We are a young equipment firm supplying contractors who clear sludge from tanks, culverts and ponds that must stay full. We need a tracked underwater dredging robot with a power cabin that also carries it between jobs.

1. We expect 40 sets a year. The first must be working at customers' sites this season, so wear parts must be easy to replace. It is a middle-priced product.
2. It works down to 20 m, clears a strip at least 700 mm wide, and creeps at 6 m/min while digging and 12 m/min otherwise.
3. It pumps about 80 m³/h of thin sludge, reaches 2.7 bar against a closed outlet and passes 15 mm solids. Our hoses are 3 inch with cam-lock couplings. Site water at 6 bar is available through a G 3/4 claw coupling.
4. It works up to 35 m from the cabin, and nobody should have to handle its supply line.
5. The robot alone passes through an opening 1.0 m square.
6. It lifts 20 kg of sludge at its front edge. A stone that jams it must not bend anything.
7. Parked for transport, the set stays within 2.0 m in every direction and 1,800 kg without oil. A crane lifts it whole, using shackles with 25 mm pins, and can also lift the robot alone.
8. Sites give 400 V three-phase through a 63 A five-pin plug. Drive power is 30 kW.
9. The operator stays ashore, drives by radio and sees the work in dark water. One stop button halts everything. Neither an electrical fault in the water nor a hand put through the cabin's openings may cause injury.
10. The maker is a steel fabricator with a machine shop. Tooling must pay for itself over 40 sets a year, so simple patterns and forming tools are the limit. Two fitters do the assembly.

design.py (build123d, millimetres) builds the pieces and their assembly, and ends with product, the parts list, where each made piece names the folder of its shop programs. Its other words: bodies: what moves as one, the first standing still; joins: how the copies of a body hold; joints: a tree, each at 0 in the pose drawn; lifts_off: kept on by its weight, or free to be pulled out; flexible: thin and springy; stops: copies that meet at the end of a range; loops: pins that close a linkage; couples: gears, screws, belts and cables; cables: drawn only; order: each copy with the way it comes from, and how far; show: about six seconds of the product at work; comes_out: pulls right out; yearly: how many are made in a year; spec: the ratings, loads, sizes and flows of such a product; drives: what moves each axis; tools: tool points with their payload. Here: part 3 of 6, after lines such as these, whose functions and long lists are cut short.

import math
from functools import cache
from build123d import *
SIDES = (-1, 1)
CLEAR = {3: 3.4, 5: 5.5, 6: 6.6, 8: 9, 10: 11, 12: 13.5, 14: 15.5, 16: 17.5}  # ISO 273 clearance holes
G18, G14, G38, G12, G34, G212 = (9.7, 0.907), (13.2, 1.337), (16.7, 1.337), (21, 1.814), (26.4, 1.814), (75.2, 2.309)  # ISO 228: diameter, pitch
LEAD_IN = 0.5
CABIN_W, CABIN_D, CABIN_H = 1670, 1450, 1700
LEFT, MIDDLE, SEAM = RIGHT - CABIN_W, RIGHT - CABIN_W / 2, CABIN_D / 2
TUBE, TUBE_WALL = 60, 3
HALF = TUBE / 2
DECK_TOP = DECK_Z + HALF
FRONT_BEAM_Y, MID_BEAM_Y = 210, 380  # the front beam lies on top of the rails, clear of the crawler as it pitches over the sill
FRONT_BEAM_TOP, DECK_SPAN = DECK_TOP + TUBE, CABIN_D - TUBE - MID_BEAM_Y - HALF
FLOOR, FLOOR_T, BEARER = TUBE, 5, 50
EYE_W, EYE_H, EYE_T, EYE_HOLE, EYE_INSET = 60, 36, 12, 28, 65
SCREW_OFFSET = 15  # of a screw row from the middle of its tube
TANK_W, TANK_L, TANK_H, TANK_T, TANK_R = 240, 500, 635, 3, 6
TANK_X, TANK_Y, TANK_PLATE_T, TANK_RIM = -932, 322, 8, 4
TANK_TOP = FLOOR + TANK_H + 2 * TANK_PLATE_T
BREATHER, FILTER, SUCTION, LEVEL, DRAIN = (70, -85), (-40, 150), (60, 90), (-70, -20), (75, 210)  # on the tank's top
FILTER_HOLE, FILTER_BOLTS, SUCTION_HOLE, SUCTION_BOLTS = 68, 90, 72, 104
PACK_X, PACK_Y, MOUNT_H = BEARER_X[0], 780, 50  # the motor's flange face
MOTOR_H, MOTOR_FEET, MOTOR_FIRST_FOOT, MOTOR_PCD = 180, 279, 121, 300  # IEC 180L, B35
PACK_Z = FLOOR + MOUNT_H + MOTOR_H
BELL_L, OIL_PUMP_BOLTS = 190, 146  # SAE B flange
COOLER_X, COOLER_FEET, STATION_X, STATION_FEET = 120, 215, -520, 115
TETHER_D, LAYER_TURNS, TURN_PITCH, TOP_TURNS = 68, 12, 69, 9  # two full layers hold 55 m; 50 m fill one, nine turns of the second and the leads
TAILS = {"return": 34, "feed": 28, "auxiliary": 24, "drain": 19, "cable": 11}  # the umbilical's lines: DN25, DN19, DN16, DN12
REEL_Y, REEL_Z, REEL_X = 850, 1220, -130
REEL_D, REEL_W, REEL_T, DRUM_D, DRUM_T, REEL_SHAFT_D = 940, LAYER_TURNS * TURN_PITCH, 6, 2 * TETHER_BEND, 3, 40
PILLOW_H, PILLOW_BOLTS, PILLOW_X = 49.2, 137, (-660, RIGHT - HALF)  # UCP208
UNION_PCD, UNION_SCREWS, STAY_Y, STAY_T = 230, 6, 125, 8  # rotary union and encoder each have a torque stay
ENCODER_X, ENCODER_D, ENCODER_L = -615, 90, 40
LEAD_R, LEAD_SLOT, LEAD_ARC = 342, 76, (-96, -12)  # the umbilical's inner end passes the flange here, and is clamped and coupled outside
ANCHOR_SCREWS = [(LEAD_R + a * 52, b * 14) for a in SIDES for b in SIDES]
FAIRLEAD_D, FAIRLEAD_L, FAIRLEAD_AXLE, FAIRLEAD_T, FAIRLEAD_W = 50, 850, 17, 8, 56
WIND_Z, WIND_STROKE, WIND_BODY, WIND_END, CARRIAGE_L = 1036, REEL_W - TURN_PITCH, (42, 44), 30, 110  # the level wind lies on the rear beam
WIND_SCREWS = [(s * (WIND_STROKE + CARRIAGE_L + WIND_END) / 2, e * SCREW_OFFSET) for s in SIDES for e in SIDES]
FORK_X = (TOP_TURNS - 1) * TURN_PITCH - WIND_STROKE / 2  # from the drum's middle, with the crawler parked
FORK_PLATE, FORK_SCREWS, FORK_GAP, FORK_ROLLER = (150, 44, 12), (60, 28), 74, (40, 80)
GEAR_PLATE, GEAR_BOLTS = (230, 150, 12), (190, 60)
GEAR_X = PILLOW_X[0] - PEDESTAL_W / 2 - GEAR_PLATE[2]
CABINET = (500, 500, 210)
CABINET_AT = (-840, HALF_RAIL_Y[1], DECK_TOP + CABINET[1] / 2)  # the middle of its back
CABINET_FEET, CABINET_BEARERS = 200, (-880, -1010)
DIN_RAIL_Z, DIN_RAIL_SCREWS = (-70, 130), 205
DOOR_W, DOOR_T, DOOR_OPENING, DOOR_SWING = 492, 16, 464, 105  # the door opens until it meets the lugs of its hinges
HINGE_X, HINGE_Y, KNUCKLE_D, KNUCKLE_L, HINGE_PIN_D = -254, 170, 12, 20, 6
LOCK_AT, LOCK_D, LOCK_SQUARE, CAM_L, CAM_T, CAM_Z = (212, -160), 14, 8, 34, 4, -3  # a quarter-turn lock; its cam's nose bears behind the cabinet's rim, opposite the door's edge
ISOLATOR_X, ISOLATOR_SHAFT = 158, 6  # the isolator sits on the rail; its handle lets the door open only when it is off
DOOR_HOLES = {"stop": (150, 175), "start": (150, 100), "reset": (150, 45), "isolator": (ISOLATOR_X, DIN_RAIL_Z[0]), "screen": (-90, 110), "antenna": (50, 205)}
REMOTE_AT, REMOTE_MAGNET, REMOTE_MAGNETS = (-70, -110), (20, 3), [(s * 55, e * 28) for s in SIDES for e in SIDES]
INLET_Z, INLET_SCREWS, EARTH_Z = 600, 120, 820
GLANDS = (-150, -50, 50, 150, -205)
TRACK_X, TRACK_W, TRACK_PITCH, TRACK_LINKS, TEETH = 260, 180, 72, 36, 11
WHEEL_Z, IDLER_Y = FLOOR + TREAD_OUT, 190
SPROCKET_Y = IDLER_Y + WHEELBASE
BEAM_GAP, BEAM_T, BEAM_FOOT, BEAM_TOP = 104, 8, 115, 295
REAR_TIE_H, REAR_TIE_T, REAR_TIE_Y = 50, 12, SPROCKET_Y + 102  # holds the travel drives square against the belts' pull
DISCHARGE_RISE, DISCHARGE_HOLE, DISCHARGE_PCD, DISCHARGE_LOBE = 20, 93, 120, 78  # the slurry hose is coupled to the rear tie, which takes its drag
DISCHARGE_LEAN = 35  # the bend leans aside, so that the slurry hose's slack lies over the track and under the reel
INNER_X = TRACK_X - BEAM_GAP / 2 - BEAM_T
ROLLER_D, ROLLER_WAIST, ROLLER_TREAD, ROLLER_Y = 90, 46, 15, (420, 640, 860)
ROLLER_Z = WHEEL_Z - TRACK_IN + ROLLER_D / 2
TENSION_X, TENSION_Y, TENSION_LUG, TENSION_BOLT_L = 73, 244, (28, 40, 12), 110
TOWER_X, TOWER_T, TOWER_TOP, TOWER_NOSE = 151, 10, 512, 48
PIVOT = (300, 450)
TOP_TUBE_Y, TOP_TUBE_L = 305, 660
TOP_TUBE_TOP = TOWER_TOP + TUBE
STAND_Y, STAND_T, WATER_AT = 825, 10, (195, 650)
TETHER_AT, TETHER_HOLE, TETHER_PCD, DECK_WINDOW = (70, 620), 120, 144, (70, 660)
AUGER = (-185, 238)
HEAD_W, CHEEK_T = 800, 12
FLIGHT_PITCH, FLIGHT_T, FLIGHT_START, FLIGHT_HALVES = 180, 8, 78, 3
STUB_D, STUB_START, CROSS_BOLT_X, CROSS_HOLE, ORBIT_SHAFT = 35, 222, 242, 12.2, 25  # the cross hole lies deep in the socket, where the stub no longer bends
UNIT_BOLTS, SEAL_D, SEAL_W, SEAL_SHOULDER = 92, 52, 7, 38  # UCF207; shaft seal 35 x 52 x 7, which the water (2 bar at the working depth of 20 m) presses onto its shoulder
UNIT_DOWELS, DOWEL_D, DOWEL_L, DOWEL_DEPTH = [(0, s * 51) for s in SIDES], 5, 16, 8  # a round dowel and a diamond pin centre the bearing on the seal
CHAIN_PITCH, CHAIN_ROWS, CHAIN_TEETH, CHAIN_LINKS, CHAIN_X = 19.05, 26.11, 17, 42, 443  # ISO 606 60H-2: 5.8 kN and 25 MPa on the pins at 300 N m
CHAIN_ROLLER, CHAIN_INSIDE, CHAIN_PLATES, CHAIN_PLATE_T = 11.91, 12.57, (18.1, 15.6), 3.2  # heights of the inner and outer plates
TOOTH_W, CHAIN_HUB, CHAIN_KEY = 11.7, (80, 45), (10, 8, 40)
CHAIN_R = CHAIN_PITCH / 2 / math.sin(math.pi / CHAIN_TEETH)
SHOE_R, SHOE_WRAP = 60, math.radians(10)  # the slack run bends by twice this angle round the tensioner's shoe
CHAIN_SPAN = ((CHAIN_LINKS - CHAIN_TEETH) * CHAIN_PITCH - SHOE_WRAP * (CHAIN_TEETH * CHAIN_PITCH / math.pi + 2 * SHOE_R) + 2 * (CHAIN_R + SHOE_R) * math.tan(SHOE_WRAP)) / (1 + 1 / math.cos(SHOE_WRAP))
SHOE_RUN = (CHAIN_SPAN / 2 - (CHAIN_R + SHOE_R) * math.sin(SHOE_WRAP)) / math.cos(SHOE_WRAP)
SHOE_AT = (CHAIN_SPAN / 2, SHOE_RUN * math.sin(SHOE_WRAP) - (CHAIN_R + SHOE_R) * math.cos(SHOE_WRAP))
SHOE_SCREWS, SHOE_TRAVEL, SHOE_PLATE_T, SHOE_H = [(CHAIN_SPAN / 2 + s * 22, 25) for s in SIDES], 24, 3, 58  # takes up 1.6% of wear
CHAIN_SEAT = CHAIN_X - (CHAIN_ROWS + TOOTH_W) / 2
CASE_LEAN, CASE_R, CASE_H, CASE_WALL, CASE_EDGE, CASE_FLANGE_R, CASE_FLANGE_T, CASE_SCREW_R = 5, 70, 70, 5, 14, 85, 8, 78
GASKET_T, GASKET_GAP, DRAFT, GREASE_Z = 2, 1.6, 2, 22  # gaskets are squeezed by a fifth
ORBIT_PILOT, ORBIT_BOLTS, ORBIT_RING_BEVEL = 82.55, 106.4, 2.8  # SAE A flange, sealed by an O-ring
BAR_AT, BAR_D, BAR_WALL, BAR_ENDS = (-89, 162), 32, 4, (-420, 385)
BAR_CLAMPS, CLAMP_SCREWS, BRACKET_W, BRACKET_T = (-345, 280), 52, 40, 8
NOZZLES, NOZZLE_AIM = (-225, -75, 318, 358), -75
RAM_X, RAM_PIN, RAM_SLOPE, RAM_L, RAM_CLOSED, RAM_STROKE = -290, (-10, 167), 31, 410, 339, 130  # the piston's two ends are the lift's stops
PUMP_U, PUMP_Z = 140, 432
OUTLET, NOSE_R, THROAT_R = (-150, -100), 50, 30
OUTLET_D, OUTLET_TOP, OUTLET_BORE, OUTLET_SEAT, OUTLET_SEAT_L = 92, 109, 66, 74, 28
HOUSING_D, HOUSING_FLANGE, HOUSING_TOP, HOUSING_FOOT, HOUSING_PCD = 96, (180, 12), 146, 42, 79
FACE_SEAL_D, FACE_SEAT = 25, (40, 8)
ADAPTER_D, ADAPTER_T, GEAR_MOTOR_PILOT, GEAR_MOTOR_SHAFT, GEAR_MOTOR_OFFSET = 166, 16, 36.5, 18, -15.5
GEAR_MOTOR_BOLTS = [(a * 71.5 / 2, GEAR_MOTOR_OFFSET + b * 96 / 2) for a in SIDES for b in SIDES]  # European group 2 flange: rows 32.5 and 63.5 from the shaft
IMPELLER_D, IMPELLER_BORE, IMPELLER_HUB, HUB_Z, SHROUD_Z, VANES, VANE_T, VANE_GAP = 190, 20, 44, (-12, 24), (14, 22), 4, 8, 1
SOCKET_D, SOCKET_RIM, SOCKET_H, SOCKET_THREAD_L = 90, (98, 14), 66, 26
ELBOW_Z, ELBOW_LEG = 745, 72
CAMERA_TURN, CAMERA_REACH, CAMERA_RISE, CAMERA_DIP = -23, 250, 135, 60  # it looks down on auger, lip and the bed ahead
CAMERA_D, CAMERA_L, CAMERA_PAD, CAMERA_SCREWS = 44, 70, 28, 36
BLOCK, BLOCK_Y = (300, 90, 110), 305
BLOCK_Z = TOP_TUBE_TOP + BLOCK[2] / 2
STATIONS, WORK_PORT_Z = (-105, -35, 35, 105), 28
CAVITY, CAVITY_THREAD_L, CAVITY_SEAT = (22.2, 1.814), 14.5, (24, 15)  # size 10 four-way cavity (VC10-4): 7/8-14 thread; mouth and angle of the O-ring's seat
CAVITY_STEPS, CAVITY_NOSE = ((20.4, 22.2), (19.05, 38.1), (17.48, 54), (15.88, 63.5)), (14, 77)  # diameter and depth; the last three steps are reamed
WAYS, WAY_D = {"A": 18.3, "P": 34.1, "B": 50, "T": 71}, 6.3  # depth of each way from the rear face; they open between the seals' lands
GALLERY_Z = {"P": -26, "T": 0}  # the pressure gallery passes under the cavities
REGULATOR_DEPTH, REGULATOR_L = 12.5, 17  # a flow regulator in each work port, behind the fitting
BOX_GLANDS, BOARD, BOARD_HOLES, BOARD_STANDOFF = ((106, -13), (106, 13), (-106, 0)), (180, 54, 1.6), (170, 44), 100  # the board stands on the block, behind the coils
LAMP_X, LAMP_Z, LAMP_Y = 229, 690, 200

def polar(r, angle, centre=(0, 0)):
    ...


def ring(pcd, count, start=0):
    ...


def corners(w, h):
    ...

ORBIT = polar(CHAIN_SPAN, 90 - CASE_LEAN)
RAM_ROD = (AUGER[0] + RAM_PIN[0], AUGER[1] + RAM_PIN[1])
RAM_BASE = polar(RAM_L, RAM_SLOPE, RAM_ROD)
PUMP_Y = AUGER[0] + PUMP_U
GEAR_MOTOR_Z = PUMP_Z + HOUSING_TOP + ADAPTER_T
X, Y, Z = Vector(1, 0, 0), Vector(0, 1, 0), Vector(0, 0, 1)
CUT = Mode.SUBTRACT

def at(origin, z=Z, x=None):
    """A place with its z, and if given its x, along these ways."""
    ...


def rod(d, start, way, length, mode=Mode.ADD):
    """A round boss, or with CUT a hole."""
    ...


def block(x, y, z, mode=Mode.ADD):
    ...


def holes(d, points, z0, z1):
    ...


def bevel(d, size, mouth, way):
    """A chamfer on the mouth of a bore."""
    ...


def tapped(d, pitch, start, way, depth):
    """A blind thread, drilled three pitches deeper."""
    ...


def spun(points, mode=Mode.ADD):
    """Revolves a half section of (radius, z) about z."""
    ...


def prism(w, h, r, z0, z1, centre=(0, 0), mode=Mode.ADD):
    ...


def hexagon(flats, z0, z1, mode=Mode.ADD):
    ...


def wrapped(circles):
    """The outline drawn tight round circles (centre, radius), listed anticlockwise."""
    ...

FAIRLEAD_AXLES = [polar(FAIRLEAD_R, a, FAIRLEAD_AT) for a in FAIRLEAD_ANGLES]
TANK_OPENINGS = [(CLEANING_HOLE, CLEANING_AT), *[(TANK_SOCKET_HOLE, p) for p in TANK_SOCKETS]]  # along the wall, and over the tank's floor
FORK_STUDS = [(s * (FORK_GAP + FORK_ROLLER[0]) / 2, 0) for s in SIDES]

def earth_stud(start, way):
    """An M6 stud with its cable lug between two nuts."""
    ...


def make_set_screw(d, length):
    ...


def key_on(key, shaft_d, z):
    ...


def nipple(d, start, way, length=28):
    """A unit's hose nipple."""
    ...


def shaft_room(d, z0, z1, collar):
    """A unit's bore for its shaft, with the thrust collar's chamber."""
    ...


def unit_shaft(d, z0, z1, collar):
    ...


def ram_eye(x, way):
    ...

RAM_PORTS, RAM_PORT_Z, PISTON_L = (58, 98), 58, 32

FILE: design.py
def make_ram_barrel():
    gland = 42 + RAM_STROKE + PISTON_L
    with BuildPart() as barrel:
        rod(50, (24, 0, 0), X, gland + 41)
        block((38, 118), (-16, 16), (15, RAM_PORT_Z))  # its counterbalance valve
        rod(21, (gland, 0, 0), Z, 42)
        rod(10, (118, 0, 34), X, gland - 118)
        for x in RAM_PORTS:
            rod(G14[0], (x, 0, RAM_PORT_Z), -Z, 12, CUT)
        rod(40, (42, 0, 0), X, RAM_STROKE + PISTON_L, CUT)
        rod(25.1, (gland, 0, 0), X, 66, CUT)
        ram_eye(0, 1)
    return barrel.part


def make_ram_rod():
    with BuildPart() as ram:
        rod(39.9, (42, 0, 0), X, PISTON_L)
        rod(25, (42, 0, 0), X, RAM_CLOSED - 64)
        ram_eye(RAM_CLOSED, -1)
    return ram.part


def make_flange_unit_housing():
    with BuildPart() as housing:
        prism(117, 117, 12.5, 0, 14)
        spun([(0, 14), (45, 14), (42, 34), (0, 34)])
        shaft_room(46.8, 0, 34, 15)
        holes(14, corners(UNIT_BOLTS, UNIT_BOLTS), 0, 14)
        holes(DOWEL_D + 0.04, UNIT_DOWELS, 0, 14)
    return housing.part


def bearing_insert(bore, rim, z0, z1, collar, grub_z):
    with BuildPart() as insert:
        unit_shaft(rim, z0, z1, collar)
        holes(bore, [(0, 0)], z0, z1)
        rod(6, (0, 0, grub_z), X, rim, CUT)
    return insert.part


INSERT_GRUB_Z = 39


def make_flange_unit_insert():
    return bearing_insert(STUB_D, 46.8, 1.5, 44.4, 15, INSERT_GRUB_Z)


ORBIT_FLANGE_T = 14
ORBIT_PORTS = [(s * 20, 42, -172) for s in SIDES]


def make_orbit_motor_case():
    with BuildPart() as case:
        for s in SIDES:
            extrude(wrapped([((0, 0), 47), ((s * ORBIT_BOLTS / 2, 0), 13)]), ORBIT_FLANGE_T, dir=-Z)
        rod(ORBIT_PILOT - 0.05, (0, 0, 0), Z, 6)
        prism(84, 84, 12, -85, -ORBIT_FLANGE_T)
        prism(80, 80, 14, -150, -85)
        prism(84, 84, 10, -187, -150)
        prism(82, 82, 9, -195, -187)  # end cover
        for p in corners(64, 64):  # tie bolts
            with BuildSketch(Plane.XY.offset(-195)):
                with Locations(p):
                    RegularPolygon(7.5, 6, major_radius=False)
            extrude(amount=-11)
        for p in ORBIT_PORTS:
            rod(G12[0], p, -Y, 14, CUT)
        shaft_room(ORBIT_SHAFT, -70, 6, -40)
        holes(CLEAR[10], [(s * ORBIT_BOLTS / 2, 0) for s in SIDES], -ORBIT_FLANGE_T, 0)
    return case.part


def make_orbit_motor_shaft():
    with BuildPart() as shaft:
        unit_shaft(ORBIT_SHAFT - 0.02, -70, 58, -40)
        key_on((8, 7, 32), ORBIT_SHAFT, 40)
    return shaft.part


def make_chain_sprocket(bore, key_w):
    foot, seat = CHAIN_SEAT - CHAIN_X, CHAIN_ROLLER / 2 + 0.1
    with BuildPart() as sprocket:
        for z in (foot, -foot - TOOTH_W):
            with BuildSketch(Plane.XY.offset(z)):
                Circle(CHAIN_R + 4)
                with PolarLocations(CHAIN_R, CHAIN_TEETH):
                    Circle(seat, mode=CUT)
                    Polygon((-1.8, 0.3 - seat), (7, -3.5 - seat), (7, 3.5 + seat), (-1.8, seat - 0.3), align=None, mode=CUT)
            extrude(amount=TOOTH_W)
        rod(CHAIN_HUB[0], (0, 0, foot), Z, CHAIN_HUB[1])
        holes(bore, [(0, 0)], foot, foot + CHAIN_HUB[1])
        block((0, bore / 2 + 3.3), (-key_w / 2, key_w / 2), (foot, foot + CHAIN_HUB[1]), CUT)
        rod(6, (0, 0, 0), X, CHAIN_HUB[0], CUT)  # set screw, between the rows
    return sprocket.part


def chain_pin(k):
    """The k-th pin: up the tight run, round the motor's sprocket, back past the shoe and round the auger's sprocket."""
    bend, wheel = math.degrees(SHOE_WRAP), CHAIN_TEETH * CHAIN_PITCH / 360
    legs = [(CHAIN_SPAN, lambda s: (s, CHAIN_R)),
            (wheel * (180 + bend), lambda s: polar(CHAIN_R, 90 - s / wheel, (CHAIN_SPAN, 0))),
            (SHOE_RUN, lambda s: polar(s, 180 - bend, polar(CHAIN_R, -90 - bend, (CHAIN_SPAN, 0)))),
            (2 * SHOE_WRAP * SHOE_R, lambda s: polar(SHOE_R, 90 - bend + math.degrees(s / SHOE_R), SHOE_AT)),
            (SHOE_RUN, lambda s: polar(s, 180 + bend, polar(SHOE_R, 90 + bend, SHOE_AT))),
            (wheel * (180 + bend), lambda s: polar(CHAIN_R, bend - 90 - s / wheel))]
    s = k * CHAIN_PITCH
    for length, place in legs:
        if s <= length:
            return Vector(*place(s))
        s -= length


def make_chain_tensioner():
    """Drawn on the cheek, about the auger's axis."""
    across, (first, last) = (-60, SHOE_SCREWS[0][1] + 8), (CHAIN_SPAN / 2 + s * 35 for s in SIDES)
    with BuildPart() as tensioner:
        with BuildSketch():  # the shoe, on which the chain's plates ride
            with Locations(SHOE_AT):
                Circle(SHOE_R - CHAIN_PLATES[0] / 2 - 0.8)
            with Locations((CHAIN_SPAN / 2, sum(across) / 2)):
                Rectangle(last - first, across[1] - across[0], mode=Mode.INTERSECT)
        extrude(amount=SHOE_H)
        block((first, last), across, (0, SHOE_PLATE_T))
        with BuildSketch():
            with Locations(*[(x, y - SHOE_TRAVEL / 2) for x, y in SHOE_SCREWS]):
                SlotCenterToCenter(SHOE_TRAVEL, CLEAR[8], rotation=90)
        extrude(amount=SHOE_PLATE_T, mode=CUT)
    return tensioner.part


def make_roller_chain():
    pins = [chain_pin(k) for k in range(CHAIN_LINKS)]
    links = [Location((p + q) / 2, (0, 0, math.degrees(math.atan2(q.Y - p.Y, q.X - p.X)))) for p, q in zip(pins, pins[1:] + pins[:1])]
    with BuildPart() as chain:
        for s in SIDES:
            for k, high in enumerate(CHAIN_PLATES):
                z = CHAIN_ROWS / 2 + s * (CHAIN_INSIDE / 2 + k * CHAIN_PLATE_T)
                with BuildSketch(Plane.XY.offset(z)):
                    with Locations(*links[k::2]):
                        SlotCenterToCenter(CHAIN_PITCH, high)
                extrude(amount=-z if k and s < 0 else s * CHAIN_PLATE_T)  # the two middle plates lie together
        with Locations(*[p + Z * CHAIN_ROWS / 2 for p in pins]):
            Cylinder(CHAIN_ROLLER / 2, CHAIN_INSIDE)
        mirror(about=Plane.XY)
    return chain.part


def make_bar_clamp():
    with BuildPart() as saddle:
        block((-CLAMP_SCREWS / 2 - 8, CLAMP_SCREWS / 2 + 8), (-13, 13), (-BAR_D / 2 + 0.5, 8))
        rod(BAR_D + 9, (0, -13, 0), Y, 26)
        block((-30, 30), (-13, 13), (-30, -BAR_D / 2 + 0.5), CUT)
        block((-BAR_D / 2, BAR_D / 2), (-13, 13), (-BAR_D, 0), CUT)
        rod(BAR_D, (0, -13, 0), Y, 26, CUT)
        holes(CLEAR[6], [(s * CLAMP_SCREWS / 2, 0) for s in SIDES], -BAR_D, 8)
    return saddle.part


def make_nozzle():
    with BuildPart() as nozzle:
        hexagon(14, 0, 9)
        spun([(0, -5), (G18[0] / 2, -5), (G18[0] / 2, 0), (6, 0), (6, 26), (3.5, 34), (0, 34)])
        holes(3, [(0, 0)], -5, 34)
    return nozzle.part


def make_bar_inlet():
    with BuildPart() as inlet:
        rod(G34[0], (0, 0, -13), Z, 13)
        prism(30, 30, 4, 0, 32)
        rod(27, (15, 0, 17), X, 42)
        holes(16, [(0, 0)], -13, 24)
        rod(13, (0, 0, 17), X, 57, CUT)
    return inlet.part


SEAL_GRIP = 0.09  # of a seal's rubber cup or bellows


def make_face_seal_ring():
    bore = (FACE_SEAL_D - SEAL_GRIP) / 2
    with BuildPart() as seal:
        spun([(bore, 0), (19, 0), (19, 6), (17, 7), (17, 12), (18, 13), (18, HOUSING_FOOT - HUB_Z[1]), (bore, HOUSING_FOOT - HUB_Z[1])])
    return seal.part


GEAR_MOTOR_H, GEAR_MOTOR_COVER = 106, 14
GEAR_MOTOR_PORTS, GEAR_MOTOR_DRAIN = [(s * 19, GEAR_MOTOR_OFFSET, GEAR_MOTOR_H) for s in SIDES], ((0, GEAR_MOTOR_OFFSET + 40, 70), Y)

def make_pump_motor_case():
    with BuildPart() as case:
        prism(90, 116, 10, 0, 10, (0, GEAR_MOTOR_OFFSET))
        prism(78, 80, 18, 10, GEAR_MOTOR_H - GEAR_MOTOR_COVER, (0, GEAR_MOTOR_OFFSET))
        prism(75, 77, 16.5, GEAR_MOTOR_H - GEAR_MOTOR_COVER, GEAR_MOTOR_H, (0, GEAR_MOTOR_OFFSET))  # rear cover
        fillet(case.edges().group_by(Axis.Z)[-1], 3)
        rod(GEAR_MOTOR_PILOT - 0.05, (0, 0, -3), Z, 3)
        for p in GEAR_MOTOR_PORTS:
            rod(G12[0], p, -Z, 14, CUT)
        nipple(12, *GEAR_MOTOR_DRAIN)
        shaft_room(GEAR_MOTOR_SHAFT, -3, 60.5, 25)
        holes(CLEAR[8], GEAR_MOTOR_BOLTS, 0, 10)
    return case.part


def make_pump_motor_shaft():
    with BuildPart() as shaft:
        unit_shaft(GEAR_MOTOR_SHAFT - 0.02, -40, 60, 25)
        key_on((6, 6, 20), GEAR_MOTOR_SHAFT, -26)
    return shaft.part


PIPE_R, PIPE_BORE_R, PIPE_THREAD_L = G212[0] / 2, 32, 20
NIPPLE_Z = PUMP_Z + OUTLET_TOP + SOCKET_H
NIPPLE_L = ELBOW_Z - ELBOW_LEG - NIPPLE_Z
TAIL_L = 84


def make_pipe_nipple():
    with BuildPart() as pipe:
        rod(2 * PIPE_R, (0, 0, -PIPE_THREAD_L), Z, NIPPLE_L + 2 * PIPE_THREAD_L)
        with BuildSketch(Plane.XY.offset(8)):
            RegularPolygon(PIPE_R + 0.5, 8, major_radius=False)
        extrude(amount=NIPPLE_L - 16)
        holes(2 * PIPE_BORE_R, [(0, 0)], -PIPE_THREAD_L, NIPPLE_L + PIPE_THREAD_L)
    return pipe.part


def make_pipe_elbow():
    bend = ELBOW_LEG - 24
    with BuildPart() as elbow:
        with BuildSketch(Plane.XY.offset(-bend)):
            Circle(43)
            Circle(PIPE_BORE_R + 3, mode=CUT)
        revolve(axis=Axis((0, bend, -bend), -X), revolution_arc=90)
        for way in (-Z, Y):
            rod(86, way * bend, way, 24)
            rod(92, way * ELBOW_LEG, -way, 10)
            rod(2 * PIPE_R, way * bend, way, 24, CUT)
    return elbow.part


def make_hose_tail():
    with BuildPart() as tail:
        spun([(PIPE_BORE_R, -PIPE_THREAD_L), (PIPE_R, -PIPE_THREAD_L), (PIPE_R, 0), (41, 0), (41, 48), (47, 50), (47, 60), (44, 62), (44, TAIL_L), (PIPE_BORE_R, TAIL_L)])
    return tail.part


def make_cartridge_valve():
    with BuildPart() as valve:
        seals = [(d / 2 - 0.03, start + 2, start + 8.5) for (_, start), (d, _) in zip(CAVITY_STEPS, CAVITY_STEPS[1:])]
        lands = [p for r, near, far in seals for p in ((r - 1.5, -near), (r, -near), (r, -far), (r - 2.3, -far))]
        spun([(0, 0), (CAVITY_SEAT[0] / 2 - 0.4, 0), (CAVITY[0] / 2, -2), (CAVITY[0] / 2, -11.5), (8, -11.5), *lands, (0, lands[-1][1])])
        hexagon(27, 0, 10)
        rod(18, (0, 0, 10), Z, 86)
        for z in (11, 49):  # coils
            rod(36, (0, 0, z), Z, 36)
    return valve.part


def make_flow_regulator():
    with BuildPart() as regulator:
        add(make_set_screw(G38[0], REGULATOR_L))
        holes(5, [(0, 0)], -REGULATOR_L, 0)
    return regulator.part


CAMERA_PORT, CAMERA_THREADS = ((0, 0, -CAMERA_L / 2), -Z), [(-CAMERA_PAD, 0, s * CAMERA_SCREWS / 2) for s in SIDES]


def make_camera():
    r, end = CAMERA_D / 2, CAMERA_L / 2
    with BuildPart() as camera:
        spun([(0, -end), (r - 4, -end), (r, 4 - end), (r, end - 1), (r - 1, end), (r - 6, end), (r - 6, end - 2), (r - 4, end - 2), (r - 4, end - 6), (0, end - 6)])  # a bezel holds the glass
        block((-CAMERA_PAD, 0), (-9, 9), (8 - end, end - 8))
        nipple(10, *CAMERA_PORT)
        for p in CAMERA_THREADS:
            rod(6, p, X, 12, CUT)
    return camera.part


def make_camera_glass():
    with BuildPart() as glass:
        rod(CAMERA_D - 8, (0, 0, CAMERA_L / 2 - 6), Z, 4)
    return glass.part


DISCHARGE_TAIL = (0, -150, -73)


def make_discharge_bend():
    """Drawn on its flange; the coupling points along z, the hose tail along -y."""
    bend, (_, end, back) = 55, DISCHARGE_TAIL
    with BuildPart() as pipe:
        with BuildSketch(Plane.XY.offset(back + bend)):
            Circle(40)
            Circle(36, mode=CUT)
        revolve(axis=Axis((0, -bend, back + bend), -X), revolution_arc=90)
        spun([(36, back + bend), (40, back + bend), (40, -12), (70, -12), (70, 0), (45.7, 0), (45.7, 60), (40, 66), (40, 74), (45.7, 80), (45.7, 95), (36, 95)])
        rod(80, DISCHARGE_TAIL, Y, -end - bend)
        rod(96, DISCHARGE_TAIL, Y, 60)  # ferrule
        rod(72, DISCHARGE_TAIL, Y, -end - bend, CUT)
        holes(8, ring(DISCHARGE_PCD, 4, 45), -12, 0)
    return pipe.part


def make_lamp():
    """Drawn about the middle of its glass; the foot stands on the top tube."""
    foot, back = TOP_TUBE_TOP - LAMP_Z, TOP_TUBE_Y - LAMP_Y
    with BuildPart() as lamp:
        spun([(0, -8), (33, -8), (33, 0), (42, 0), (46, -4), (46, -20), (41, -24), (41, -62), (30, -76), (0, -76)])
        for z in range(-58, -26, 8):  # cooling grooves
            spun([(37, z), (42, z), (42, z + 4), (37, z + 4)], CUT)
        block((-15, 15), (foot, 0), (-82, -76))
        block((-15, 15), (foot, foot + 6), (-back - 16, -76))
        nipple(10, (0, 14, -76), -Z, 20)
        rod(CLEAR[8], (0, foot, -back), Y, 6, CUT)
    return lamp.part


def make_lamp_glass():
    with BuildPart() as glass:
        rod(66, (0, 0, -8), Z, 4)
        for p in [(0, 0), *ring(38, 6)]:
            with Locations((*p, -4)):
                Cone(8, 4, 3, align=(Align.CENTER, Align.CENTER, Align.MIN))
    return glass.part


POWER_CABLE, CONTROL_CABLE, TETHER_CABLE, LAMP_CABLE = 22, 14, 10, 7


def make_gland(d, cable):
    with BuildPart() as gland:
        hexagon(d + 4, 0, 5)
        spun([(0, -8), (d / 2, -8), (d / 2, 0), (d / 2 + 1, 0), (d / 2 + 1, 18), (d / 2 - 2, 22), (0, 22)])
        holes(cable + 0.1, [(0, 0)], -8, 22)
    return gland.part


TETHER_PORTS = {name: (*p, -STAND_T - 12) for name, p in zip(("cable", "pump return", "pump feed", "feed", "left drain", "right drain", "return", "pump drain", "camera"), [(0, 0), *ring(84, 8, -90)])}


def make_tether_head():
    with BuildPart() as head:
        spun([(0, -STAND_T - 12), (59, -STAND_T - 12), (59, 0), (82, 0), (82, 10), (56, 10), (56, 50), (TETHER_D / 2 + 5, 110), (0, 110)])
        for p in TETHER_PORTS.values():
            nipple(18, p, -Z)
        holes(CLEAR[8], ring(TETHER_PCD, 4, 45), 0, 10)
    return head.part


def make_water_coupling():
    with BuildPart() as coupling:
        hexagon(32, 0, 12)
        spun([(0, -STAND_T - 40), (11, -STAND_T - 40), (11, -STAND_T - 2), (G34[0] / 2, -STAND_T - 2), (G34[0] / 2, 0), (14, 0), (14, 24), (22, 28), (22, 38), (0, 38)])
        for s in SIDES:  # claws
            block((s * 16, s * 27), (-9, 9), (28, 50))
        holes(13, [(0, 0)], -STAND_T - 40, 38)
    return coupling.part


# Bought units of the cabin

MOTOR_FOOT_T, MOTOR_L, MOTOR_BOX = 22, 595, (0, 255, -190)


def make_main_motor_case():
    """Its flange's face lies at z = 0, its feet at -y."""
    with BuildPart() as case:
        spun([(0, 0), (175, 0), (175, -15), (125, -15), (125, -55), (150, -65), (150, -455), (176, -455), (176, -560), (140, -MOTOR_L), (0, -MOTOR_L)])
        with BuildSketch(Plane.XY.offset(-450)):  # cooling fins
            for a in range(-30, 211, 15):
                with Locations(Rot(0, 0, a) * Pos(160, 0)):
                    Rectangle(28, 5)
        extrude(amount=370)
        for s in SIDES:
            block((s * 70, s * 172), (-MOTOR_H, MOTOR_FOOT_T - MOTOR_H), (-440, -85))
            block((s * 70, s * 100), (-MOTOR_H, -100), (-440, -85))
            for k in (0, 1):
                rod(14.5, (s * MOTOR_FEET / 2, -MOTOR_H, -MOTOR_FIRST_FOOT - k * MOTOR_FEET), Y, MOTOR_FOOT_T, CUT)
        block((-80, 80), (140, MOTOR_BOX[1]), (-270, -110))
        shaft_room(48, -300, 0, -60)
        holes(18.5, ring(MOTOR_PCD, 4, 45), -15, 0)
    return case.part


def make_main_motor_shaft():
    with BuildPart() as shaft:
        unit_shaft(48, -300, 110, -60)
        block((18, 27.5), (-7, 7), (20, 105))
    return shaft.part


def make_coupling():
    with BuildPart() as coupling:
        spun([(0, 60), (42, 60), (42, 100), (52, 100), (52, 140), (36, 140), (36, 178), (0, 178)])
        holes(48, [(0, 0)], 60, 111)
        block((0, 27.8), (-7, 7), (60, 111), CUT)
        rod(8, (0, 0, 80), -X, 42, CUT)
        holes(22.2, [(0, 0)], 139, 178)
        block((0, 14.2), (-3.2, 3.2), (139, 178), CUT)
    return coupling.part


def make_bell_housing():
    with BuildPart() as bell:
        spun([(115, 0), (175, 0), (175, 18), (124, 18), (95, BELL_L), (50.8, BELL_L), (50.8, BELL_L - 22), (88, BELL_L - 22)])
        holes(CLEAR[16], ring(MOTOR_PCD, 4, 45), 0, 18)
        holes(12, ring(OIL_PUMP_BOLTS, 2), BELL_L - 22, BELL_L)
    return bell.part


OIL_PUMP_PORTS = {"main": ((90, 20, 85), Y), "auxiliary": ((90, 20, 175), Y), "suction": ((0, 62, 130), Y)}
HOSES = {"main": TAILS["feed"], "suction": 62, "auxiliary in": TAILS["auxiliary"], "cooler": TAILS["return"], "reel in": 15, "reel out": 15, "brake": 12, **TAILS}


def make_oil_pump_case():
    with BuildPart() as case:
        for s in SIDES:
            extrude(wrapped([((0, 0), 60), ((s * OIL_PUMP_BOLTS / 2, 0), 15)]), 14, dir=Z)
        rod(101.5, (0, 0, -8), Z, 8)
        for z0, z1, w in ((14, 125, 112), (125, 135, 96), (135, 225, 104)):
            prism(w, 124, 24, z0, z1)
        for name, (p, way) in OIL_PUMP_PORTS.items():
            nipple(0.85 * HOSES[name], p, way)
            if p[0]:  # a flanged elbow
                block((50, p[0] + 20), (-20, 20), (p[2] - 20, p[2] + 20))
        shaft_room(22.2, -8, 100.5, 30)
        holes(CLEAR[12], ring(OIL_PUMP_BOLTS, 2), 0, 14)
    return case.part


def make_oil_pump_shaft():
    with BuildPart() as shaft:
        unit_shaft(22.2, -48, 100, 30)
        block((8, 14), (-3.2, 3.2), (-46, -14))
    return shaft.part


def make_rubber_mount():
    with BuildPart() as mount:
        spun([(0, -37), (6, -37), (6, 0), (37.5, 0), (37.5, 3), (35, 6), (35, MOUNT_H - 6), (37.5, MOUNT_H - 3), (37.5, MOUNT_H), (6, MOUNT_H), (6, MOUNT_H - 16), (0, MOUNT_H - 16)])
    return mount.part


def make_breather():
    with BuildPart() as breather:
        spun([(0, -12), (G34[0] / 2, -12), (G34[0] / 2, 0), (28, 0), (28, 8), (12, 22), (10, 30), (10, 80), (20, 84), (20, 104), (0, 108)])
    return breather.part


def make_level_switch():
    with BuildPart() as switch:
        hexagon(32, 0, 10)
        spun([(0, -300), (11, -300), (11, -270), (5, -270), (5, -12), (G34[0] / 2, -12), (G34[0] / 2, 0), (10, 0), (10, 22), (0, 22)])
    return switch.part


SUCTION_BEND, SUCTION_TAIL = 45, (85, 0, 67)


def make_suction_pipe():
    with BuildPart() as pipe:
        spun([(0, -580), (35, -580), (35, -420), (28, -420), (28, SUCTION_TAIL[2] - SUCTION_BEND), (0, SUCTION_TAIL[2] - SUCTION_BEND)])
        for s in SIDES:
            extrude(wrapped([((0, 0), 44), ((0, s * SUCTION_BOLTS / 2), 11)]), 12, dir=Z)
        with BuildSketch(Plane.XY.offset(SUCTION_TAIL[2] - SUCTION_BEND)):
            Circle(28)
        revolve(axis=Axis((SUCTION_BEND, 0, SUCTION_TAIL[2] - SUCTION_BEND), Y), revolution_arc=90)
        rod(68, SUCTION_TAIL, -X, SUCTION_TAIL[0] - SUCTION_BEND)
        holes(CLEAR[8], ring(SUCTION_BOLTS, 2, 90), 0, 12)
    return pipe.part


def make_sight_glass():
    with BuildPart() as glass:
        hexagon(27, 0, 8)
        rod(G12[0], (0, 0, 0), -Z, 10)
        holes(15, [(0, 0)], 6, 8)
    return glass.part


FILTER_PORT = ((0, -33, 34), -Y)


def make_return_filter():
    with BuildPart() as filter_:
        spun([(0, -240), (33, -240), (33, 0), (36, 0), (36, 55), (28, 72), (0, 76)])
        with BuildSketch():
            SlotCenterToCenter(FILTER_BOLTS, 22)
        extrude(amount=12)
        nipple(30, *FILTER_PORT, 36)
        holes(CLEAR[8], ring(FILTER_BOLTS, 2), 0, 12)
    return filter_.part


COOLER_PORTS = [((-200, 0, z), -X) for z in (70, 350)]


def make_oil_cooler():
    with BuildPart() as cooler:
        block((-200, 200), (-HALF, HALF), (0, 410))
        block((-COOLER_FEET - 12, COOLER_FEET + 12), (-HALF, HALF), (0, 4))
        with Locations((0, -HALF, 205)), GridLocations(16, 1, 21, 1):
            Box(8, 16, 350, mode=CUT)
        rod(340, (0, HALF, 205), Y, 50)
        rod(110, (0, HALF + 50, 205), Y, 45)
        for p, way in COOLER_PORTS:
            nipple(30, p, way, 36)
        holes(CLEAR[6], corners(2 * COOLER_FEET, 2 * SCREW_OFFSET), 0, 4)
    return cooler.part


STATION_PORTS = {"main": ((-15, 105, 0), -Z), "auxiliary in": ((-15, 58, 0), -Z), "feed": ((100, 100, 25), X), "auxiliary": ((100, 55, 25), X), "return": ((100, 100, 82), X), "cooler": ((100, 40, 82), X),
                 "reel in": ((-100, 105, 85), -X), "reel out": ((-100, 65, 85), -X), "brake": ((-100, 25, 85), -X)}


def make_station_valve():
    with BuildPart() as valve:
        block((-100, 100), (-HALF, 130), (0, 115))
        block((-STATION_FEET - 12, STATION_FEET + 12), (-HALF, HALF), (0, 6))
        for x in (-60, 0):  # solenoid valves
            block((x - 23, x + 23), (-35, 35), (115, 165))
            rod(44, (x, -100, 140), Y, 200)
        rod(14, (65, 0, 115), Z, 35)
        rod(63, (65, -14, 175), Y, 28)  # gauge
        for name, (p, way) in STATION_PORTS.items():
            nipple(0.85 * HOSES[name], p, way)
        holes(CLEAR[6], corners(2 * STATION_FEET, 2 * SCREW_OFFSET), 0, 6)
    return valve.part


def make_pillow_housing():
    """Its shaft runs along z, its foot lies at -y."""
    with BuildPart() as housing:
        block((-92, 92), (-PILLOW_H, 18 - PILLOW_H), (-27, 27))
        block((-49, 49), (-PILLOW_H, 0), (-17.5, 17.5))
        rod(97, (0, 0, -17.5), Z, 35)
        shaft_room(51.8, -17.5, 17.5, -4)
        for s in SIDES:
            rod(17, (s * PILLOW_BOLTS / 2, -PILLOW_H, 0), Y, 18, CUT)
    return housing.part


def make_pillow_insert():
    return bearing_insert(REEL_SHAFT_D, 51.8, -19, 30.2, -4, 24)


TOP_LAYER_R = DRUM_D / 2 + 1.5 * TETHER_D


def make_hose_pack():
    r, turns = TOP_LAYER_R - TETHER_D, [k * TURN_PITCH - WIND_STROKE / 2 for k in range(LAYER_TURNS)]
    with BuildPart() as pack:
        with BuildSketch(Plane.XZ):
            with Locations(((DRUM_D / 2 + r) / 2, 0)):
                Rectangle(r - DRUM_D / 2, REEL_W - 0.5)
            with Locations(*[(r, z) for z in turns]):
                Circle(TETHER_D / 2)
            with Locations(*[(TOP_LAYER_R - 2, z) for z in turns[:TOP_TURNS]]):
                Circle(TETHER_D / 2)
        revolve(axis=Axis.Z)
    return pack.part


def make_tether_clamp():
    """Drawn on the flange, about the reel's axis."""
    r = TETHER_D / 2
    with BuildPart() as clamp:
        block((LEAD_R - 62, LEAD_R + 62), (-25, 25), (0, 10))
        block((LEAD_R - r - 6, LEAD_R + r + 6), (-25, 25), (0, r))
        rod(TETHER_D + 12, (LEAD_R, -25, r), Y, 50)
        rod(TETHER_D, (LEAD_R, -25, r), Y, 50, CUT)
        block((LEAD_R - r, LEAD_R + r), (-25, 25), (-10, r), CUT)
        holes(CLEAR[6], ANCHOR_SCREWS, 0, 10)
    return clamp.part


def make_fairlead_roller():
    with BuildPart() as roller:
        rod(FAIRLEAD_D, (0, 0, 4 - FAIRLEAD_L / 2), Z, FAIRLEAD_L - 8)
        shaft_room(FAIRLEAD_AXLE, -FAIRLEAD_L / 2, FAIRLEAD_L / 2, -4)
    return roller.part


def make_fairlead_axle():
    with BuildPart() as axle:
        unit_shaft(FAIRLEAD_AXLE, -FAIRLEAD_L / 2, FAIRLEAD_L / 2, -4)
        for s in SIDES:
            tapped(10, 1.5, (0, 0, s * FAIRLEAD_L / 2), -s * Z, 20)
    return axle.part


WIND_FACE, WIND_HALF, WIND_MOTOR_L, CARRIAGE_T = -14, (WIND_STROKE + CARRIAGE_L) / 2, 170, 10
WIND_PORTS = {"supply": ((-WIND_HALF - WIND_END - WIND_MOTOR_L, WIND_FACE + WIND_BODY[0] / 2, 0), -X), "encoder": ((20 - WIND_HALF - WIND_END - WIND_MOTOR_L, WIND_FACE, 0), -Y)}
CARRIAGE_THREADS = [(x, WIND_FACE - CARRIAGE_T, z) for x, z in corners(*FORK_SCREWS)]


def carriage_tongue(half, play=0, mode=Mode.ADD):
    block((-half, half), (WIND_FACE - 1, WIND_FACE + 10), (-6 - play, 6 + play), mode)
    block((-half, half), (WIND_FACE + 8 - play, WIND_FACE + 30 + play), (-14 - play, 14 + play), mode)


def make_level_wind_case():
    """Drawn along x, over the middle of the rear beam."""
    (deep, high), end = WIND_BODY, WIND_HALF + WIND_END
    with BuildPart() as case:
        block((-end, end), (WIND_FACE, WIND_FACE + deep), (-high / 2, high / 2))
        for s in SIDES:
            block((s * WIND_HALF, s * end), (WIND_FACE - 8, WIND_FACE + deep), (DECK_TOP - WIND_Z, high / 2))
        block((-end - WIND_MOTOR_L, -end), (WIND_FACE, WIND_FACE + deep), (-18, 18))  # its geared servo motor
        carriage_tongue(WIND_HALF, 0.05, CUT)
        for p, way in WIND_PORTS.values():
            nipple(14, p, way)
        holes(CLEAR[6], WIND_SCREWS, DECK_TOP - WIND_Z, high / 2)
    return case.part


def make_level_wind_carriage():
    with BuildPart() as carriage:
        block((-CARRIAGE_L / 2, CARRIAGE_L / 2), (WIND_FACE - CARRIAGE_T, WIND_FACE - 0.5), (-WIND_BODY[1] / 2, WIND_BODY[1] / 2))
        carriage_tongue(CARRIAGE_L / 2)
        for p in CARRIAGE_THREADS:
            rod(6, p, Y, CARRIAGE_T, CUT)
    return carriage.part


def make_fork_roller():
    d, length = FORK_ROLLER
    with BuildPart() as roller:
        spun([(0, 4), (d / 2, 4), (d / 2, length + 2), (d / 2 - 2, length + 4), (0, length + 4)])
        shaft_room(FAIRLEAD_AXLE, 4, length + 4, length / 2)
    return roller.part


def make_fork_stud():
    length = FORK_ROLLER[1]
    with BuildPart() as stud:
        unit_shaft(FAIRLEAD_AXLE, 0, length + 4, length / 2)
        rod(26, (0, 0, 0), Z, 3)
        rod(12, (0, 0, 0), -Z, FORK_PLATE[2] - 1)
        hexagon(8, length - 4, length + 4, CUT)
    return stud.part


def torque_stay(radius, root, bolt):
    """An arm from a unit on the reel's shaft to the pillow block's seat; root and bolt are measured along the shaft."""
    high = (-PILLOW_H, STAY_T - PILLOW_H)
    block((radius, STAY_Y + 14), high, root)
    block((STAY_Y - 14, STAY_Y + 14), high, (min(root[0], bolt - 14), max(root[1], bolt + 14)))
    rod(CLEAR[10], (STAY_Y, -PILLOW_H, bolt), Y, STAY_T, CUT)


ENCODER_PORT, ENCODER_GRUB_Z = ((ENCODER_D / 2 - 2, 0, ENCODER_L / 2), X), ENCODER_L + 7


def make_encoder_case():
    with BuildPart() as case:
        rod(ENCODER_D, (0, 0, 0), Z, ENCODER_L)
        torque_stay(-20, (0, 20), PILLOW_X[0] - ENCODER_X)
        nipple(10, *ENCODER_PORT)
        shaft_room(52, 0, ENCODER_L, ENCODER_L / 2)
    return case.part


def make_encoder_sleeve():
    return bearing_insert(REEL_SHAFT_D, 52, 0, ENCODER_GRUB_Z + 6, ENCODER_L / 2, ENCODER_GRUB_Z)


UNION_L, UNION_R = 200, 100
UNION_X = REEL_X + REEL_W / 2 + REEL_T
ROTOR_PORTS = {"return": (-280, 0, 36), "feed": (-230, 0, 36), "auxiliary": (-225, 0, 78), "drain": (-260, 0, 78), "cable": (-285, 0, 78)}  # far out, so that each line keeps its least bend radius
UNION_PORTS = {name: ((-UNION_R, y, z), -X) for name, y, z in (("return", 26, 132), ("feed", -26, 132), ("auxiliary", 24, 174), ("drain", -24, 174))}


def make_union_rotor():
    with BuildPart() as rotor:
        spun([(20.5, 0), (125, 0), (125, 12), (78, 12), (78, 19.9), (55, 19.9), (55, UNION_L - 4.9), (62, UNION_L - 4.9), (62, UNION_L), (20.5, UNION_L)])
        block((-305, -UNION_R), (-40, 0), (0, 12))
        block((-305, -UNION_R - 12), (-40, 0), (0, 96))  # its ports stand in the open, beside the flange
        holes(CLEAR[6], ring(UNION_PCD, UNION_SCREWS, 30), 0, 12)
        for name, p in ROTOR_PORTS.items():
            nipple(0.85 * TAILS[name], p, Y)
    return rotor.part


def make_union_stator():
    with BuildPart() as stator:
        spun([(55.05, 20), (UNION_R, 20), (UNION_R, UNION_L - 5), (55.05, UNION_L - 5)])
        block((-UNION_R, -60), (-50, 50), (108, UNION_L - 5))
        torque_stay(55, (UNION_L - 35, UNION_L - 5), PILLOW_X[1] - UNION_X)
        for name, (p, way) in UNION_PORTS.items():
            nipple(0.85 * TAILS[name], p, way)
    return stator.part


REEL_DRIVE_PORTS = {"reel in": ((300, 20, 44), X), "reel out": ((300, 20, 80), X), "brake": ((155, 20, 112), Z)}


def make_reel_drive_case():
    with BuildPart() as case:
        prism(*GEAR_PLATE[:2], 10, 0, 13)
        rod(166, (0, 0, 12), Z, 100)
        block((0, 130), (-20, 20), (22, 102))
        block((0, 130), (40, 70), (22, 102))
        block((106, 130), (-30, 70), (14, 110))  # the bevel stage
        rod(104, (130, 20, 62), X, 50)  # spring brake
        block((180, 300), (-20, 60), (22, 102))  # orbital motor
        for p, way in REEL_DRIVE_PORTS.values():
            nipple(14, p, way)
        shaft_room(60, 0, 112, 50)
        holes(CLEAR[10], corners(*GEAR_BOLTS), 0, 13)
    return case.part


def make_reel_drive_output():
    with BuildPart() as sleeve:
        unit_shaft(60, 2, 120, 50)
        holes(REEL_SHAFT_D, [(0, 0)], 2, 120)
        block((0, REEL_SHAFT_D / 2 + 3.3), (-6, 6), (2, 120), CUT)
    return sleeve.part


CABINET_PLATE = 14
GLAND_Z = 105
BOX_EARTH, DOOR_EARTH = (-100, -205, CABINET_PLATE), (-130, 0, 14)


def make_cabinet():
    """Drawn on its back, with its mounting plate."""
    w, h, deep = CABINET
    with BuildPart() as box:
        prism(w, h, 6, 0, deep)
        prism(w - 4, h - 4, 4, CABINET_PLATE, deep - 2, mode=CUT)
        prism(DOOR_OPENING, DOOR_OPENING, 4, deep - 2, deep, mode=CUT)
        block((-w / 2 + 2, w / 2 - 2), (-h / 2 + 2, -h / 2 + 8), (GLAND_Z - 25, GLAND_Z + 25))  # gland plate
        for y in [s * HINGE_Y + e * KNUCKLE_L for s in SIDES for e in SIDES]:
            across, r = (-KNUCKLE_L / 2, KNUCKLE_L / 2), KNUCKLE_D / 2
            with Locations((HINGE_X, y, deep + DOOR_T / 2)):
                rod(KNUCKLE_D, (0, across[0], 0), Y, KNUCKLE_L)
                block((-r, -w / 2 - HINGE_X), across, (-30, 0))
                with Locations(Rot(0, -DOOR_SWING, 0)):  # stop lug
                    block((-r, r - 1), across, (0, DOOR_T / 2 + 5))
                    block((0, 24), across, (DOOR_T / 2, DOOR_T / 2 + 5))
                rod(HINGE_PIN_D, (0, across[0], 0), Y, KNUCKLE_L, CUT)
        for x in GLANDS:
            rod(32, (x, -h / 2, GLAND_Z), Y, 8, CUT)
        for x in CABINET_BEARERS:
            for s in SIDES:
                rod(CLEAR[6], (s * CABINET_FEET, -h / 2, CABINET_AT[0] - x), Y, 2, CUT)
        holes(5, [(s * DIN_RAIL_SCREWS, y) for y in DIN_RAIL_Z for s in SIDES], 4, CABINET_PLATE)
        earth_stud(BOX_EARTH, Z)
    return box.part


def make_cabinet_door():
    skin, across = DOOR_T - 2, (0.1 - KNUCKLE_L / 2, KNUCKLE_L / 2 - 0.1)
    with BuildPart() as door:  # without its foamed-in seal
        prism(DOOR_W, DOOR_W, 6, 0, DOOR_T)
        prism(DOOR_W - 4, DOOR_W - 4, 4, 0, skin, mode=CUT)
        with Locations(*[(HINGE_X, s * HINGE_Y, DOOR_T / 2) for s in SIDES]):
            rod(KNUCKLE_D, (0, across[0], 0), Y, 2 * across[1])
            block((0, -DOOR_W / 2 - HINGE_X), across, (-4, 4))
            rod(HINGE_PIN_D + 0.1, (0, across[0], 0), Y, KNUCKLE_L, CUT)
        with Locations(LOCK_AT):  # the lock's housing, with the quadrant that stops its cam
            rod(34, (0, 0, CAM_Z + 0.1), Z, DOOR_T + 3.9 - CAM_Z)
            holes(LOCK_D + 0.1, [(0, 0)], CAM_Z, DOOR_T)
            holes(LOCK_D + 6.2, [(0, 0)], DOOR_T - 6, DOOR_T + 4)
            block((-2, 12), (-2, 12), (CAM_Z, CAM_Z + 2.5), CUT)
        holes(22.3, DOOR_HOLES.values(), skin, DOOR_T)
        earth_stud(DOOR_EARTH, -Z)
    return door.part


def make_hinge_pin():
    r = (HINGE_PIN_D + 0.04) / 2
    with BuildPart() as pin:
        spun([(0, -3 * KNUCKLE_L), (r - LEAD_IN, -3 * KNUCKLE_L), (r, LEAD_IN - 3 * KNUCKLE_L), (r, 0), (5, 0), (5, 2), (0, 2)])
    return pin.part


CAM_FOOT = CAM_Z - CAM_T


def make_lock_insert():
    with BuildPart() as insert:
        spun([(0, CAM_Z), (LOCK_D / 2, CAM_Z), (LOCK_D / 2, DOOR_T - 6), (LOCK_D / 2 + 3, DOOR_T - 6), (LOCK_D / 2 + 3, DOOR_T - 3), (0, DOOR_T - 3)])
        prism(LOCK_SQUARE, LOCK_SQUARE, 1, CAM_FOOT + 0.2, DOOR_T + 4)  # one end carries the cam, the other takes the square key
        holes(6, [(0, 0)], CAM_FOOT, 8)
    return insert.part


def make_lock_cam():
    with BuildPart() as cam:
        prism(CAM_L + 10, 20, 6, CAM_FOOT, CAM_Z, (CAM_L / 2 - 5, 0))
        block((7.5, 11.5), (-2, 2), (CAM_Z, CAM_Z + 2))
        with BuildSketch(Plane.YZ.offset(CAM_L)):  # the nose, with a ramp on each side
            with Locations((0, CAM_Z)):
                Trapezoid(8, 1, 20, align=(Align.CENTER, Align.MIN))
        extrude(amount=-2)
        prism(LOCK_SQUARE + 0.1, LOCK_SQUARE + 0.1, 1, CAM_FOOT, CAM_Z, mode=CUT)
    return cam.part


INLET_GLAND = (0, 105, 55)


def make_mains_inlet():
    with BuildPart() as inlet:
        prism(110, 160, 12, 0, 105)
        rod(36, INLET_GLAND, -Y, 25)
        rod(70, (0, -80, 60), -Y, 70)
        rod(64, (0, -85, 60), -Y, 65, CUT)
        for x, z in ring(36, 5):
            rod(8, (x, -85, 60 + z), -Y, 50)
        holes(CLEAR[6], [(0, s * INLET_SCREWS / 2) for s in SIDES], 0, 5)
        holes(14, [(0, s * INLET_SCREWS / 2) for s in SIDES], 5, 105)
    return inlet.part


def make_din_rail():
    with BuildPart() as rail:  # EN 60715, 35 x 7.5
        block((-220, 220), (-13.5, 13.5), (0, 7.5))
        block((-220, 220), (-17.5, 17.5), (6.5, 7.5))
        block((-220, 220), (-12.5, 12.5), (1, 7.5), CUT)
        holes(CLEAR[5], [(s * DIN_RAIL_SCREWS, 0) for s in SIDES], 0, 1)
    return rail.part


def make_rail_module(w, h, deep):
    with BuildPart() as module:
        block((-w / 2, w / 2), (-h / 2, h / 2), (3, 0.7 * deep))
        block((-w / 2, w / 2), (-0.3 * h, 0.3 * h), (3, deep))
        block((-w / 2, w / 2), (-15, 15), (3, 7.5), CUT)
        block((-w / 2, w / 2), (-17.5, 17.5), (6.5, 7.5), CUT)  # its hooks lie behind the rail's lips
    return module.part


BUTTON_BODY, ISOLATOR_BODY, COUPLING_BODY, SCREEN_BODY, ANTENNA_BODY = (30, 40, 48), (54, 70, 70), (36, 36, 32), (118, 98, 30), (30, 30, 20)


def make_isolator_body():
    with BuildPart() as body:
        add(make_rail_module(*ISOLATOR_BODY))
        prism(ISOLATOR_SHAFT, ISOLATOR_SHAFT, 0.5, ISOLATOR_BODY[2], CABINET[2] - CABINET_PLATE - 2)
    return body.part


def make_isolator_coupling():
    with BuildPart() as coupling:
        add(make_device_body(*COUPLING_BODY))
        prism(ISOLATOR_SHAFT + 2, ISOLATOR_SHAFT + 1, 0.5, 0, COUPLING_BODY[2], mode=CUT)
        bevel(ISOLATOR_SHAFT, 8, (0, 0, COUPLING_BODY[2]), -Z)
    return coupling.part


def make_device_body(w, h, deep):
    """The part of a door device that is screwed on behind the door."""
    with BuildPart() as body:
        prism(w, h, 3, 0, deep)
        holes(22, [(0, 0)], 0, 15)
    return body.part


def make_door_device(kind):
    with BuildPart() as device:
        rod(22, (0, 0, 0), -Z, 14)
        if kind == "stop":
            spun([(0, 0), (14.7, 0), (14.7, 11), (10, 11), (10, 20), (20, 20), (20, 32), (14, 39), (0, 39)])
        elif kind == "start":
            spun([(0, 0), (14.7, 0), (14.7, 11), (11, 11), (11, 13), (0, 13)])
        elif kind == "antenna":
            spun([(0, 0), (25, 0), (25, 14), (18, 26), (0, 28)])
        elif kind == "isolator":
            prism(64, 64, 5, 0, 10)
            prism(14, 56, 5, 10, 34)
        else:
            prism(163, 129, 6, 0, 18)
            prism(120, 90, 2, 17, 18, mode=CUT)
    return device.part


def make_remote():
    with BuildPart() as remote:
        prism(190, 110, 25, 0, 30)
        for s in SIDES:  # joysticks
            rod(8, (s * 55, 10, 30), Z, 10)
            rod(20, (s * 55, 10, 40), Z, 7)
        rod(30, (0, 25, 30), Z, 16)  # stop button
        for x in (-45, -15, 15, 45):
            rod(14, (x, -32, 30), Z, 4)
        holes(REMOTE_MAGNET[0] + 0.2, REMOTE_MAGNETS, 0, REMOTE_MAGNET[1])
    return remote.part


def make_magnet():
    with BuildPart() as magnet:
        rod(REMOTE_MAGNET[0], (0, 0, 0), Z, REMOTE_MAGNET[1])
    return magnet.part


# Where the pieces lie

def side(x, y=0, z=0):
    """A plate drawn in y and z."""
    return at((x, y, z), X, Y)


def paired(x, t, y=0, z=0):
    """A plate from x to x + t, and its twin on the other side."""
    return [side(-x - t, y, z), side(x, y, z)]


def front(y, x=0, z=0):
    """A plate drawn in x and z, whose thickness lies toward the viewer."""
    return at((x, y, z), -Y, X)


def on(base, points, z=0, way=Z):
    return [base * at((*p[:2], p[2] if len(p) > 2 else z), way) for p in points]


def head(x, uv=(0, 0), z=X, toward=Y):
    return at((x, AUGER[0] + uv[0], AUGER[1] + uv[1]), z, toward)


def slanted(angle):
    """A way in the y-z plane."""
    return Vector(0, *polar(1, angle))


PUMP = Pos(0, PUMP_Y, PUMP_Z)
GEAR_MOTOR = Pos(0, PUMP_Y, GEAR_MOTOR_Z)
ELBOW = Pos(OUTLET[0], PUMP_Y + OUTLET[1], ELBOW_Z)
CASE = head(HEAD_W / 2 + CHEEK_T + GASKET_GAP, toward=slanted(90 - CASE_LEAN))
CHAIN = head(CHAIN_X, toward=slanted(90 - CASE_LEAN))
CHAIN_WHEELS = [CHAIN * Rot(0, 0, 90), CHAIN * Pos(CHAIN_SPAN, 0) * Rot(0, 0, 90 + CHAIN_SPAN / CHAIN_PITCH % 1 * 360 / CHAIN_TEETH)]
KEY_WAY = slanted(180 - CASE_LEAN)
ORBIT_MOTOR = head(HEAD_W / 2, ORBIT)
FLANGE_UNITS = [head(s * HEAD_W / 2, z=-s * X, toward=-Y) for s in SIDES]
UNIT_PINS = [head(HEAD_W / 2 + DOWEL_DEPTH, p, -X) for p in UNIT_DOWELS]
INSERTS = [head(s * HEAD_W / 2, z=-s * X, toward=KEY_WAY) for s in SIDES]
BAR = head(0, BAR_AT, toward=slanted(NOZZLE_AIM))
BAR_INLET = head(BAR_ENDS[1], BAR_AT, toward=Z)
RAM = at((RAM_X, *RAM_BASE), slanted(RAM_SLOPE + 90), -slanted(RAM_SLOPE))
RAM_PINS = [side(RAM_X, *RAM_BASE), side(RAM_X, *RAM_ROD)]
DRIVES = [at((s * (INNER_X + BEAM_T), SPROCKET_Y, WHEEL_Z), s * X, -Y) for s in SIDES]
ROLLERS = [side(s * TRACK_X, y, ROLLER_Z) for s in SIDES for y in ROLLER_Y]
IDLERS = [side(s * TRACK_X, IDLER_Y, WHEEL_Z) for s in SIDES]

TENSIONERS = [(s * TRACK_X + e * TENSION_X, e) for s in SIDES for e in SIDES]
TRUNNIONS = [at((s * (TOWER_X + TOWER_T), *PIVOT), s * X, Y) for s in SIDES]
MANIFOLD = Pos(0, BLOCK_Y, BLOCK_Z)
COVER = at((0, BLOCK_Y + BLOCK[1] / 2 + GASKET_GAP, BLOCK_Z), Y, X)
LAMPS = [front(LAMP_Y, s * LAMP_X, LAMP_Z) for s in SIDES]
TETHER = at((TETHER_AT[0], STAND_Y, TETHER_AT[1]), Y, X)
TANK = Pos(TANK_X, TANK_Y, FLOOR + TANK_PLATE_T)
TANK_LID = Pos(TANK_X, TANK_Y, TANK_TOP)
PACK = front(PACK_Y, PACK_X, PACK_Z)
OIL_PUMP = PACK * Pos(0, 0, BELL_L)
COOLER, STATION = Pos(COOLER_X, FRONT_BEAM_Y, FRONT_BEAM_TOP), Pos(STATION_X, FRONT_BEAM_Y, FRONT_BEAM_TOP)
PILLOWS = [side(PILLOW_X[0], REEL_Y, REEL_Z), at((PILLOW_X[1], REEL_Y, REEL_Z), -X, -Y)]
ENCODER = side(ENCODER_X, REEL_Y, REEL_Z)
UNION = side(UNION_X, REEL_Y, REEL_Z)
REEL_DRIVE = at((GEAR_X, REEL_Y, REEL_Z), -X, -Y)
BOX = at(CABINET_AT, -X, -Y)
DOOR = BOX * Pos(0, 0, CABINET[2])
DOOR_HINGE, DOOR_LOCK = DOOR * at((HINGE_X, 0, DOOR_T / 2), -Y), DOOR * Pos(*LOCK_AT)
FLIGHTS = {s: [head(0, z=s * X, toward=-Z) * Pos(0, 0, FLIGHT_START + k * FLIGHT_PITCH / 2) * Rot(0, 0, 180 * k) for k in range(FLIGHT_HALVES)] for s in SIDES}
WORK_PORTS = [at((x, BLOCK_Y - BLOCK[1] / 2, BLOCK_Z + s * WORK_PORT_Z), -Y, -Z) for x in STATIONS for s in (1, -1)]
GALLERY_ENDS = {(way, s): MANIFOLD * at((s * BLOCK[0] / 2, BLOCK[1] / 2 - WAYS[way], z), s * X, slanted(-10)) for way, z in GALLERY_Z.items() for s in SIDES}
SUPPLY_PORTS = [GALLERY_ENDS["P", 1], GALLERY_ENDS["T", -1]]
ORBIT_ELBOWS = [ORBIT_MOTOR * at(p, Y, way) for p, way in zip(ORBIT_PORTS, ((0.45, 0, 1), (1, 0, 0)))]
PUMP_ELBOWS = [GEAR_MOTOR * at(p, Z, way) for p, way in zip(GEAR_MOTOR_PORTS, ((0.1, 1, 0), (0.55, 1, 0)))]
RAM_ELBOWS = [RAM * at((x, 0, RAM_PORT_Z), Z, Y) for x in RAM_PORTS]
CLEANING, *TANK_PORTS = [TANK * at((-TANK_W / 2, -y, z), -X) for _, (y, z) in TANK_OPENINGS]
FAIRLEADS = [side(REEL_X, *p) for p in FAIRLEAD_AXLES]
LEVEL_WIND = Pos(REEL_X, CABIN_D - HALF, WIND_Z)
CARRIAGE = LEVEL_WIND * Pos(FORK_X, 0, 0)
FORK = CARRIAGE * front(WIND_FACE - CARRIAGE_T)
FORK_ROLLERS = on(FORK, FORK_STUDS, FORK_PLATE[2])
TENSIONER = head(HEAD_W / 2 + CHEEK_T, toward=slanted(90 - CASE_LEAN))
DISCHARGE = at((0, REAR_TIE_Y - REAR_TIE_T, WHEEL_Z + DISCHARGE_RISE), Y, X) * Rot(0, 0, -DISCHARGE_LEAN)
CAMERA_BRACKET = GEAR_MOTOR * Rot(0, 0, CAMERA_TURN)
CAMERA = CAMERA_BRACKET * at((CAMERA_REACH + CAMERA_PAD, 0, CAMERA_RISE), -slanted(CAMERA_DIP), X)
EYES = corners(CABIN_W - 2 * EYE_INSET, CABIN_D - TUBE)
EARTH = side(LEFT + TUBE, SEAM, EARTH_Z)
SUCTION_PIPE = TANK_LID * at((*SUCTION, 0), Z, X)
DRAIN_ELBOW = TANK_LID * at((*DRAIN, 0), Z, X)
WATER_COUPLING = at((WATER_AT[0], STAND_Y, WATER_AT[1]), Y, X)
DRIVER_BOARD = MANIFOLD * at((0, BLOCK[1] / 2 + BOARD_STANDOFF, 0), Y, X)
INLET = side(LEFT + TUBE, SEAM, INLET_Z)
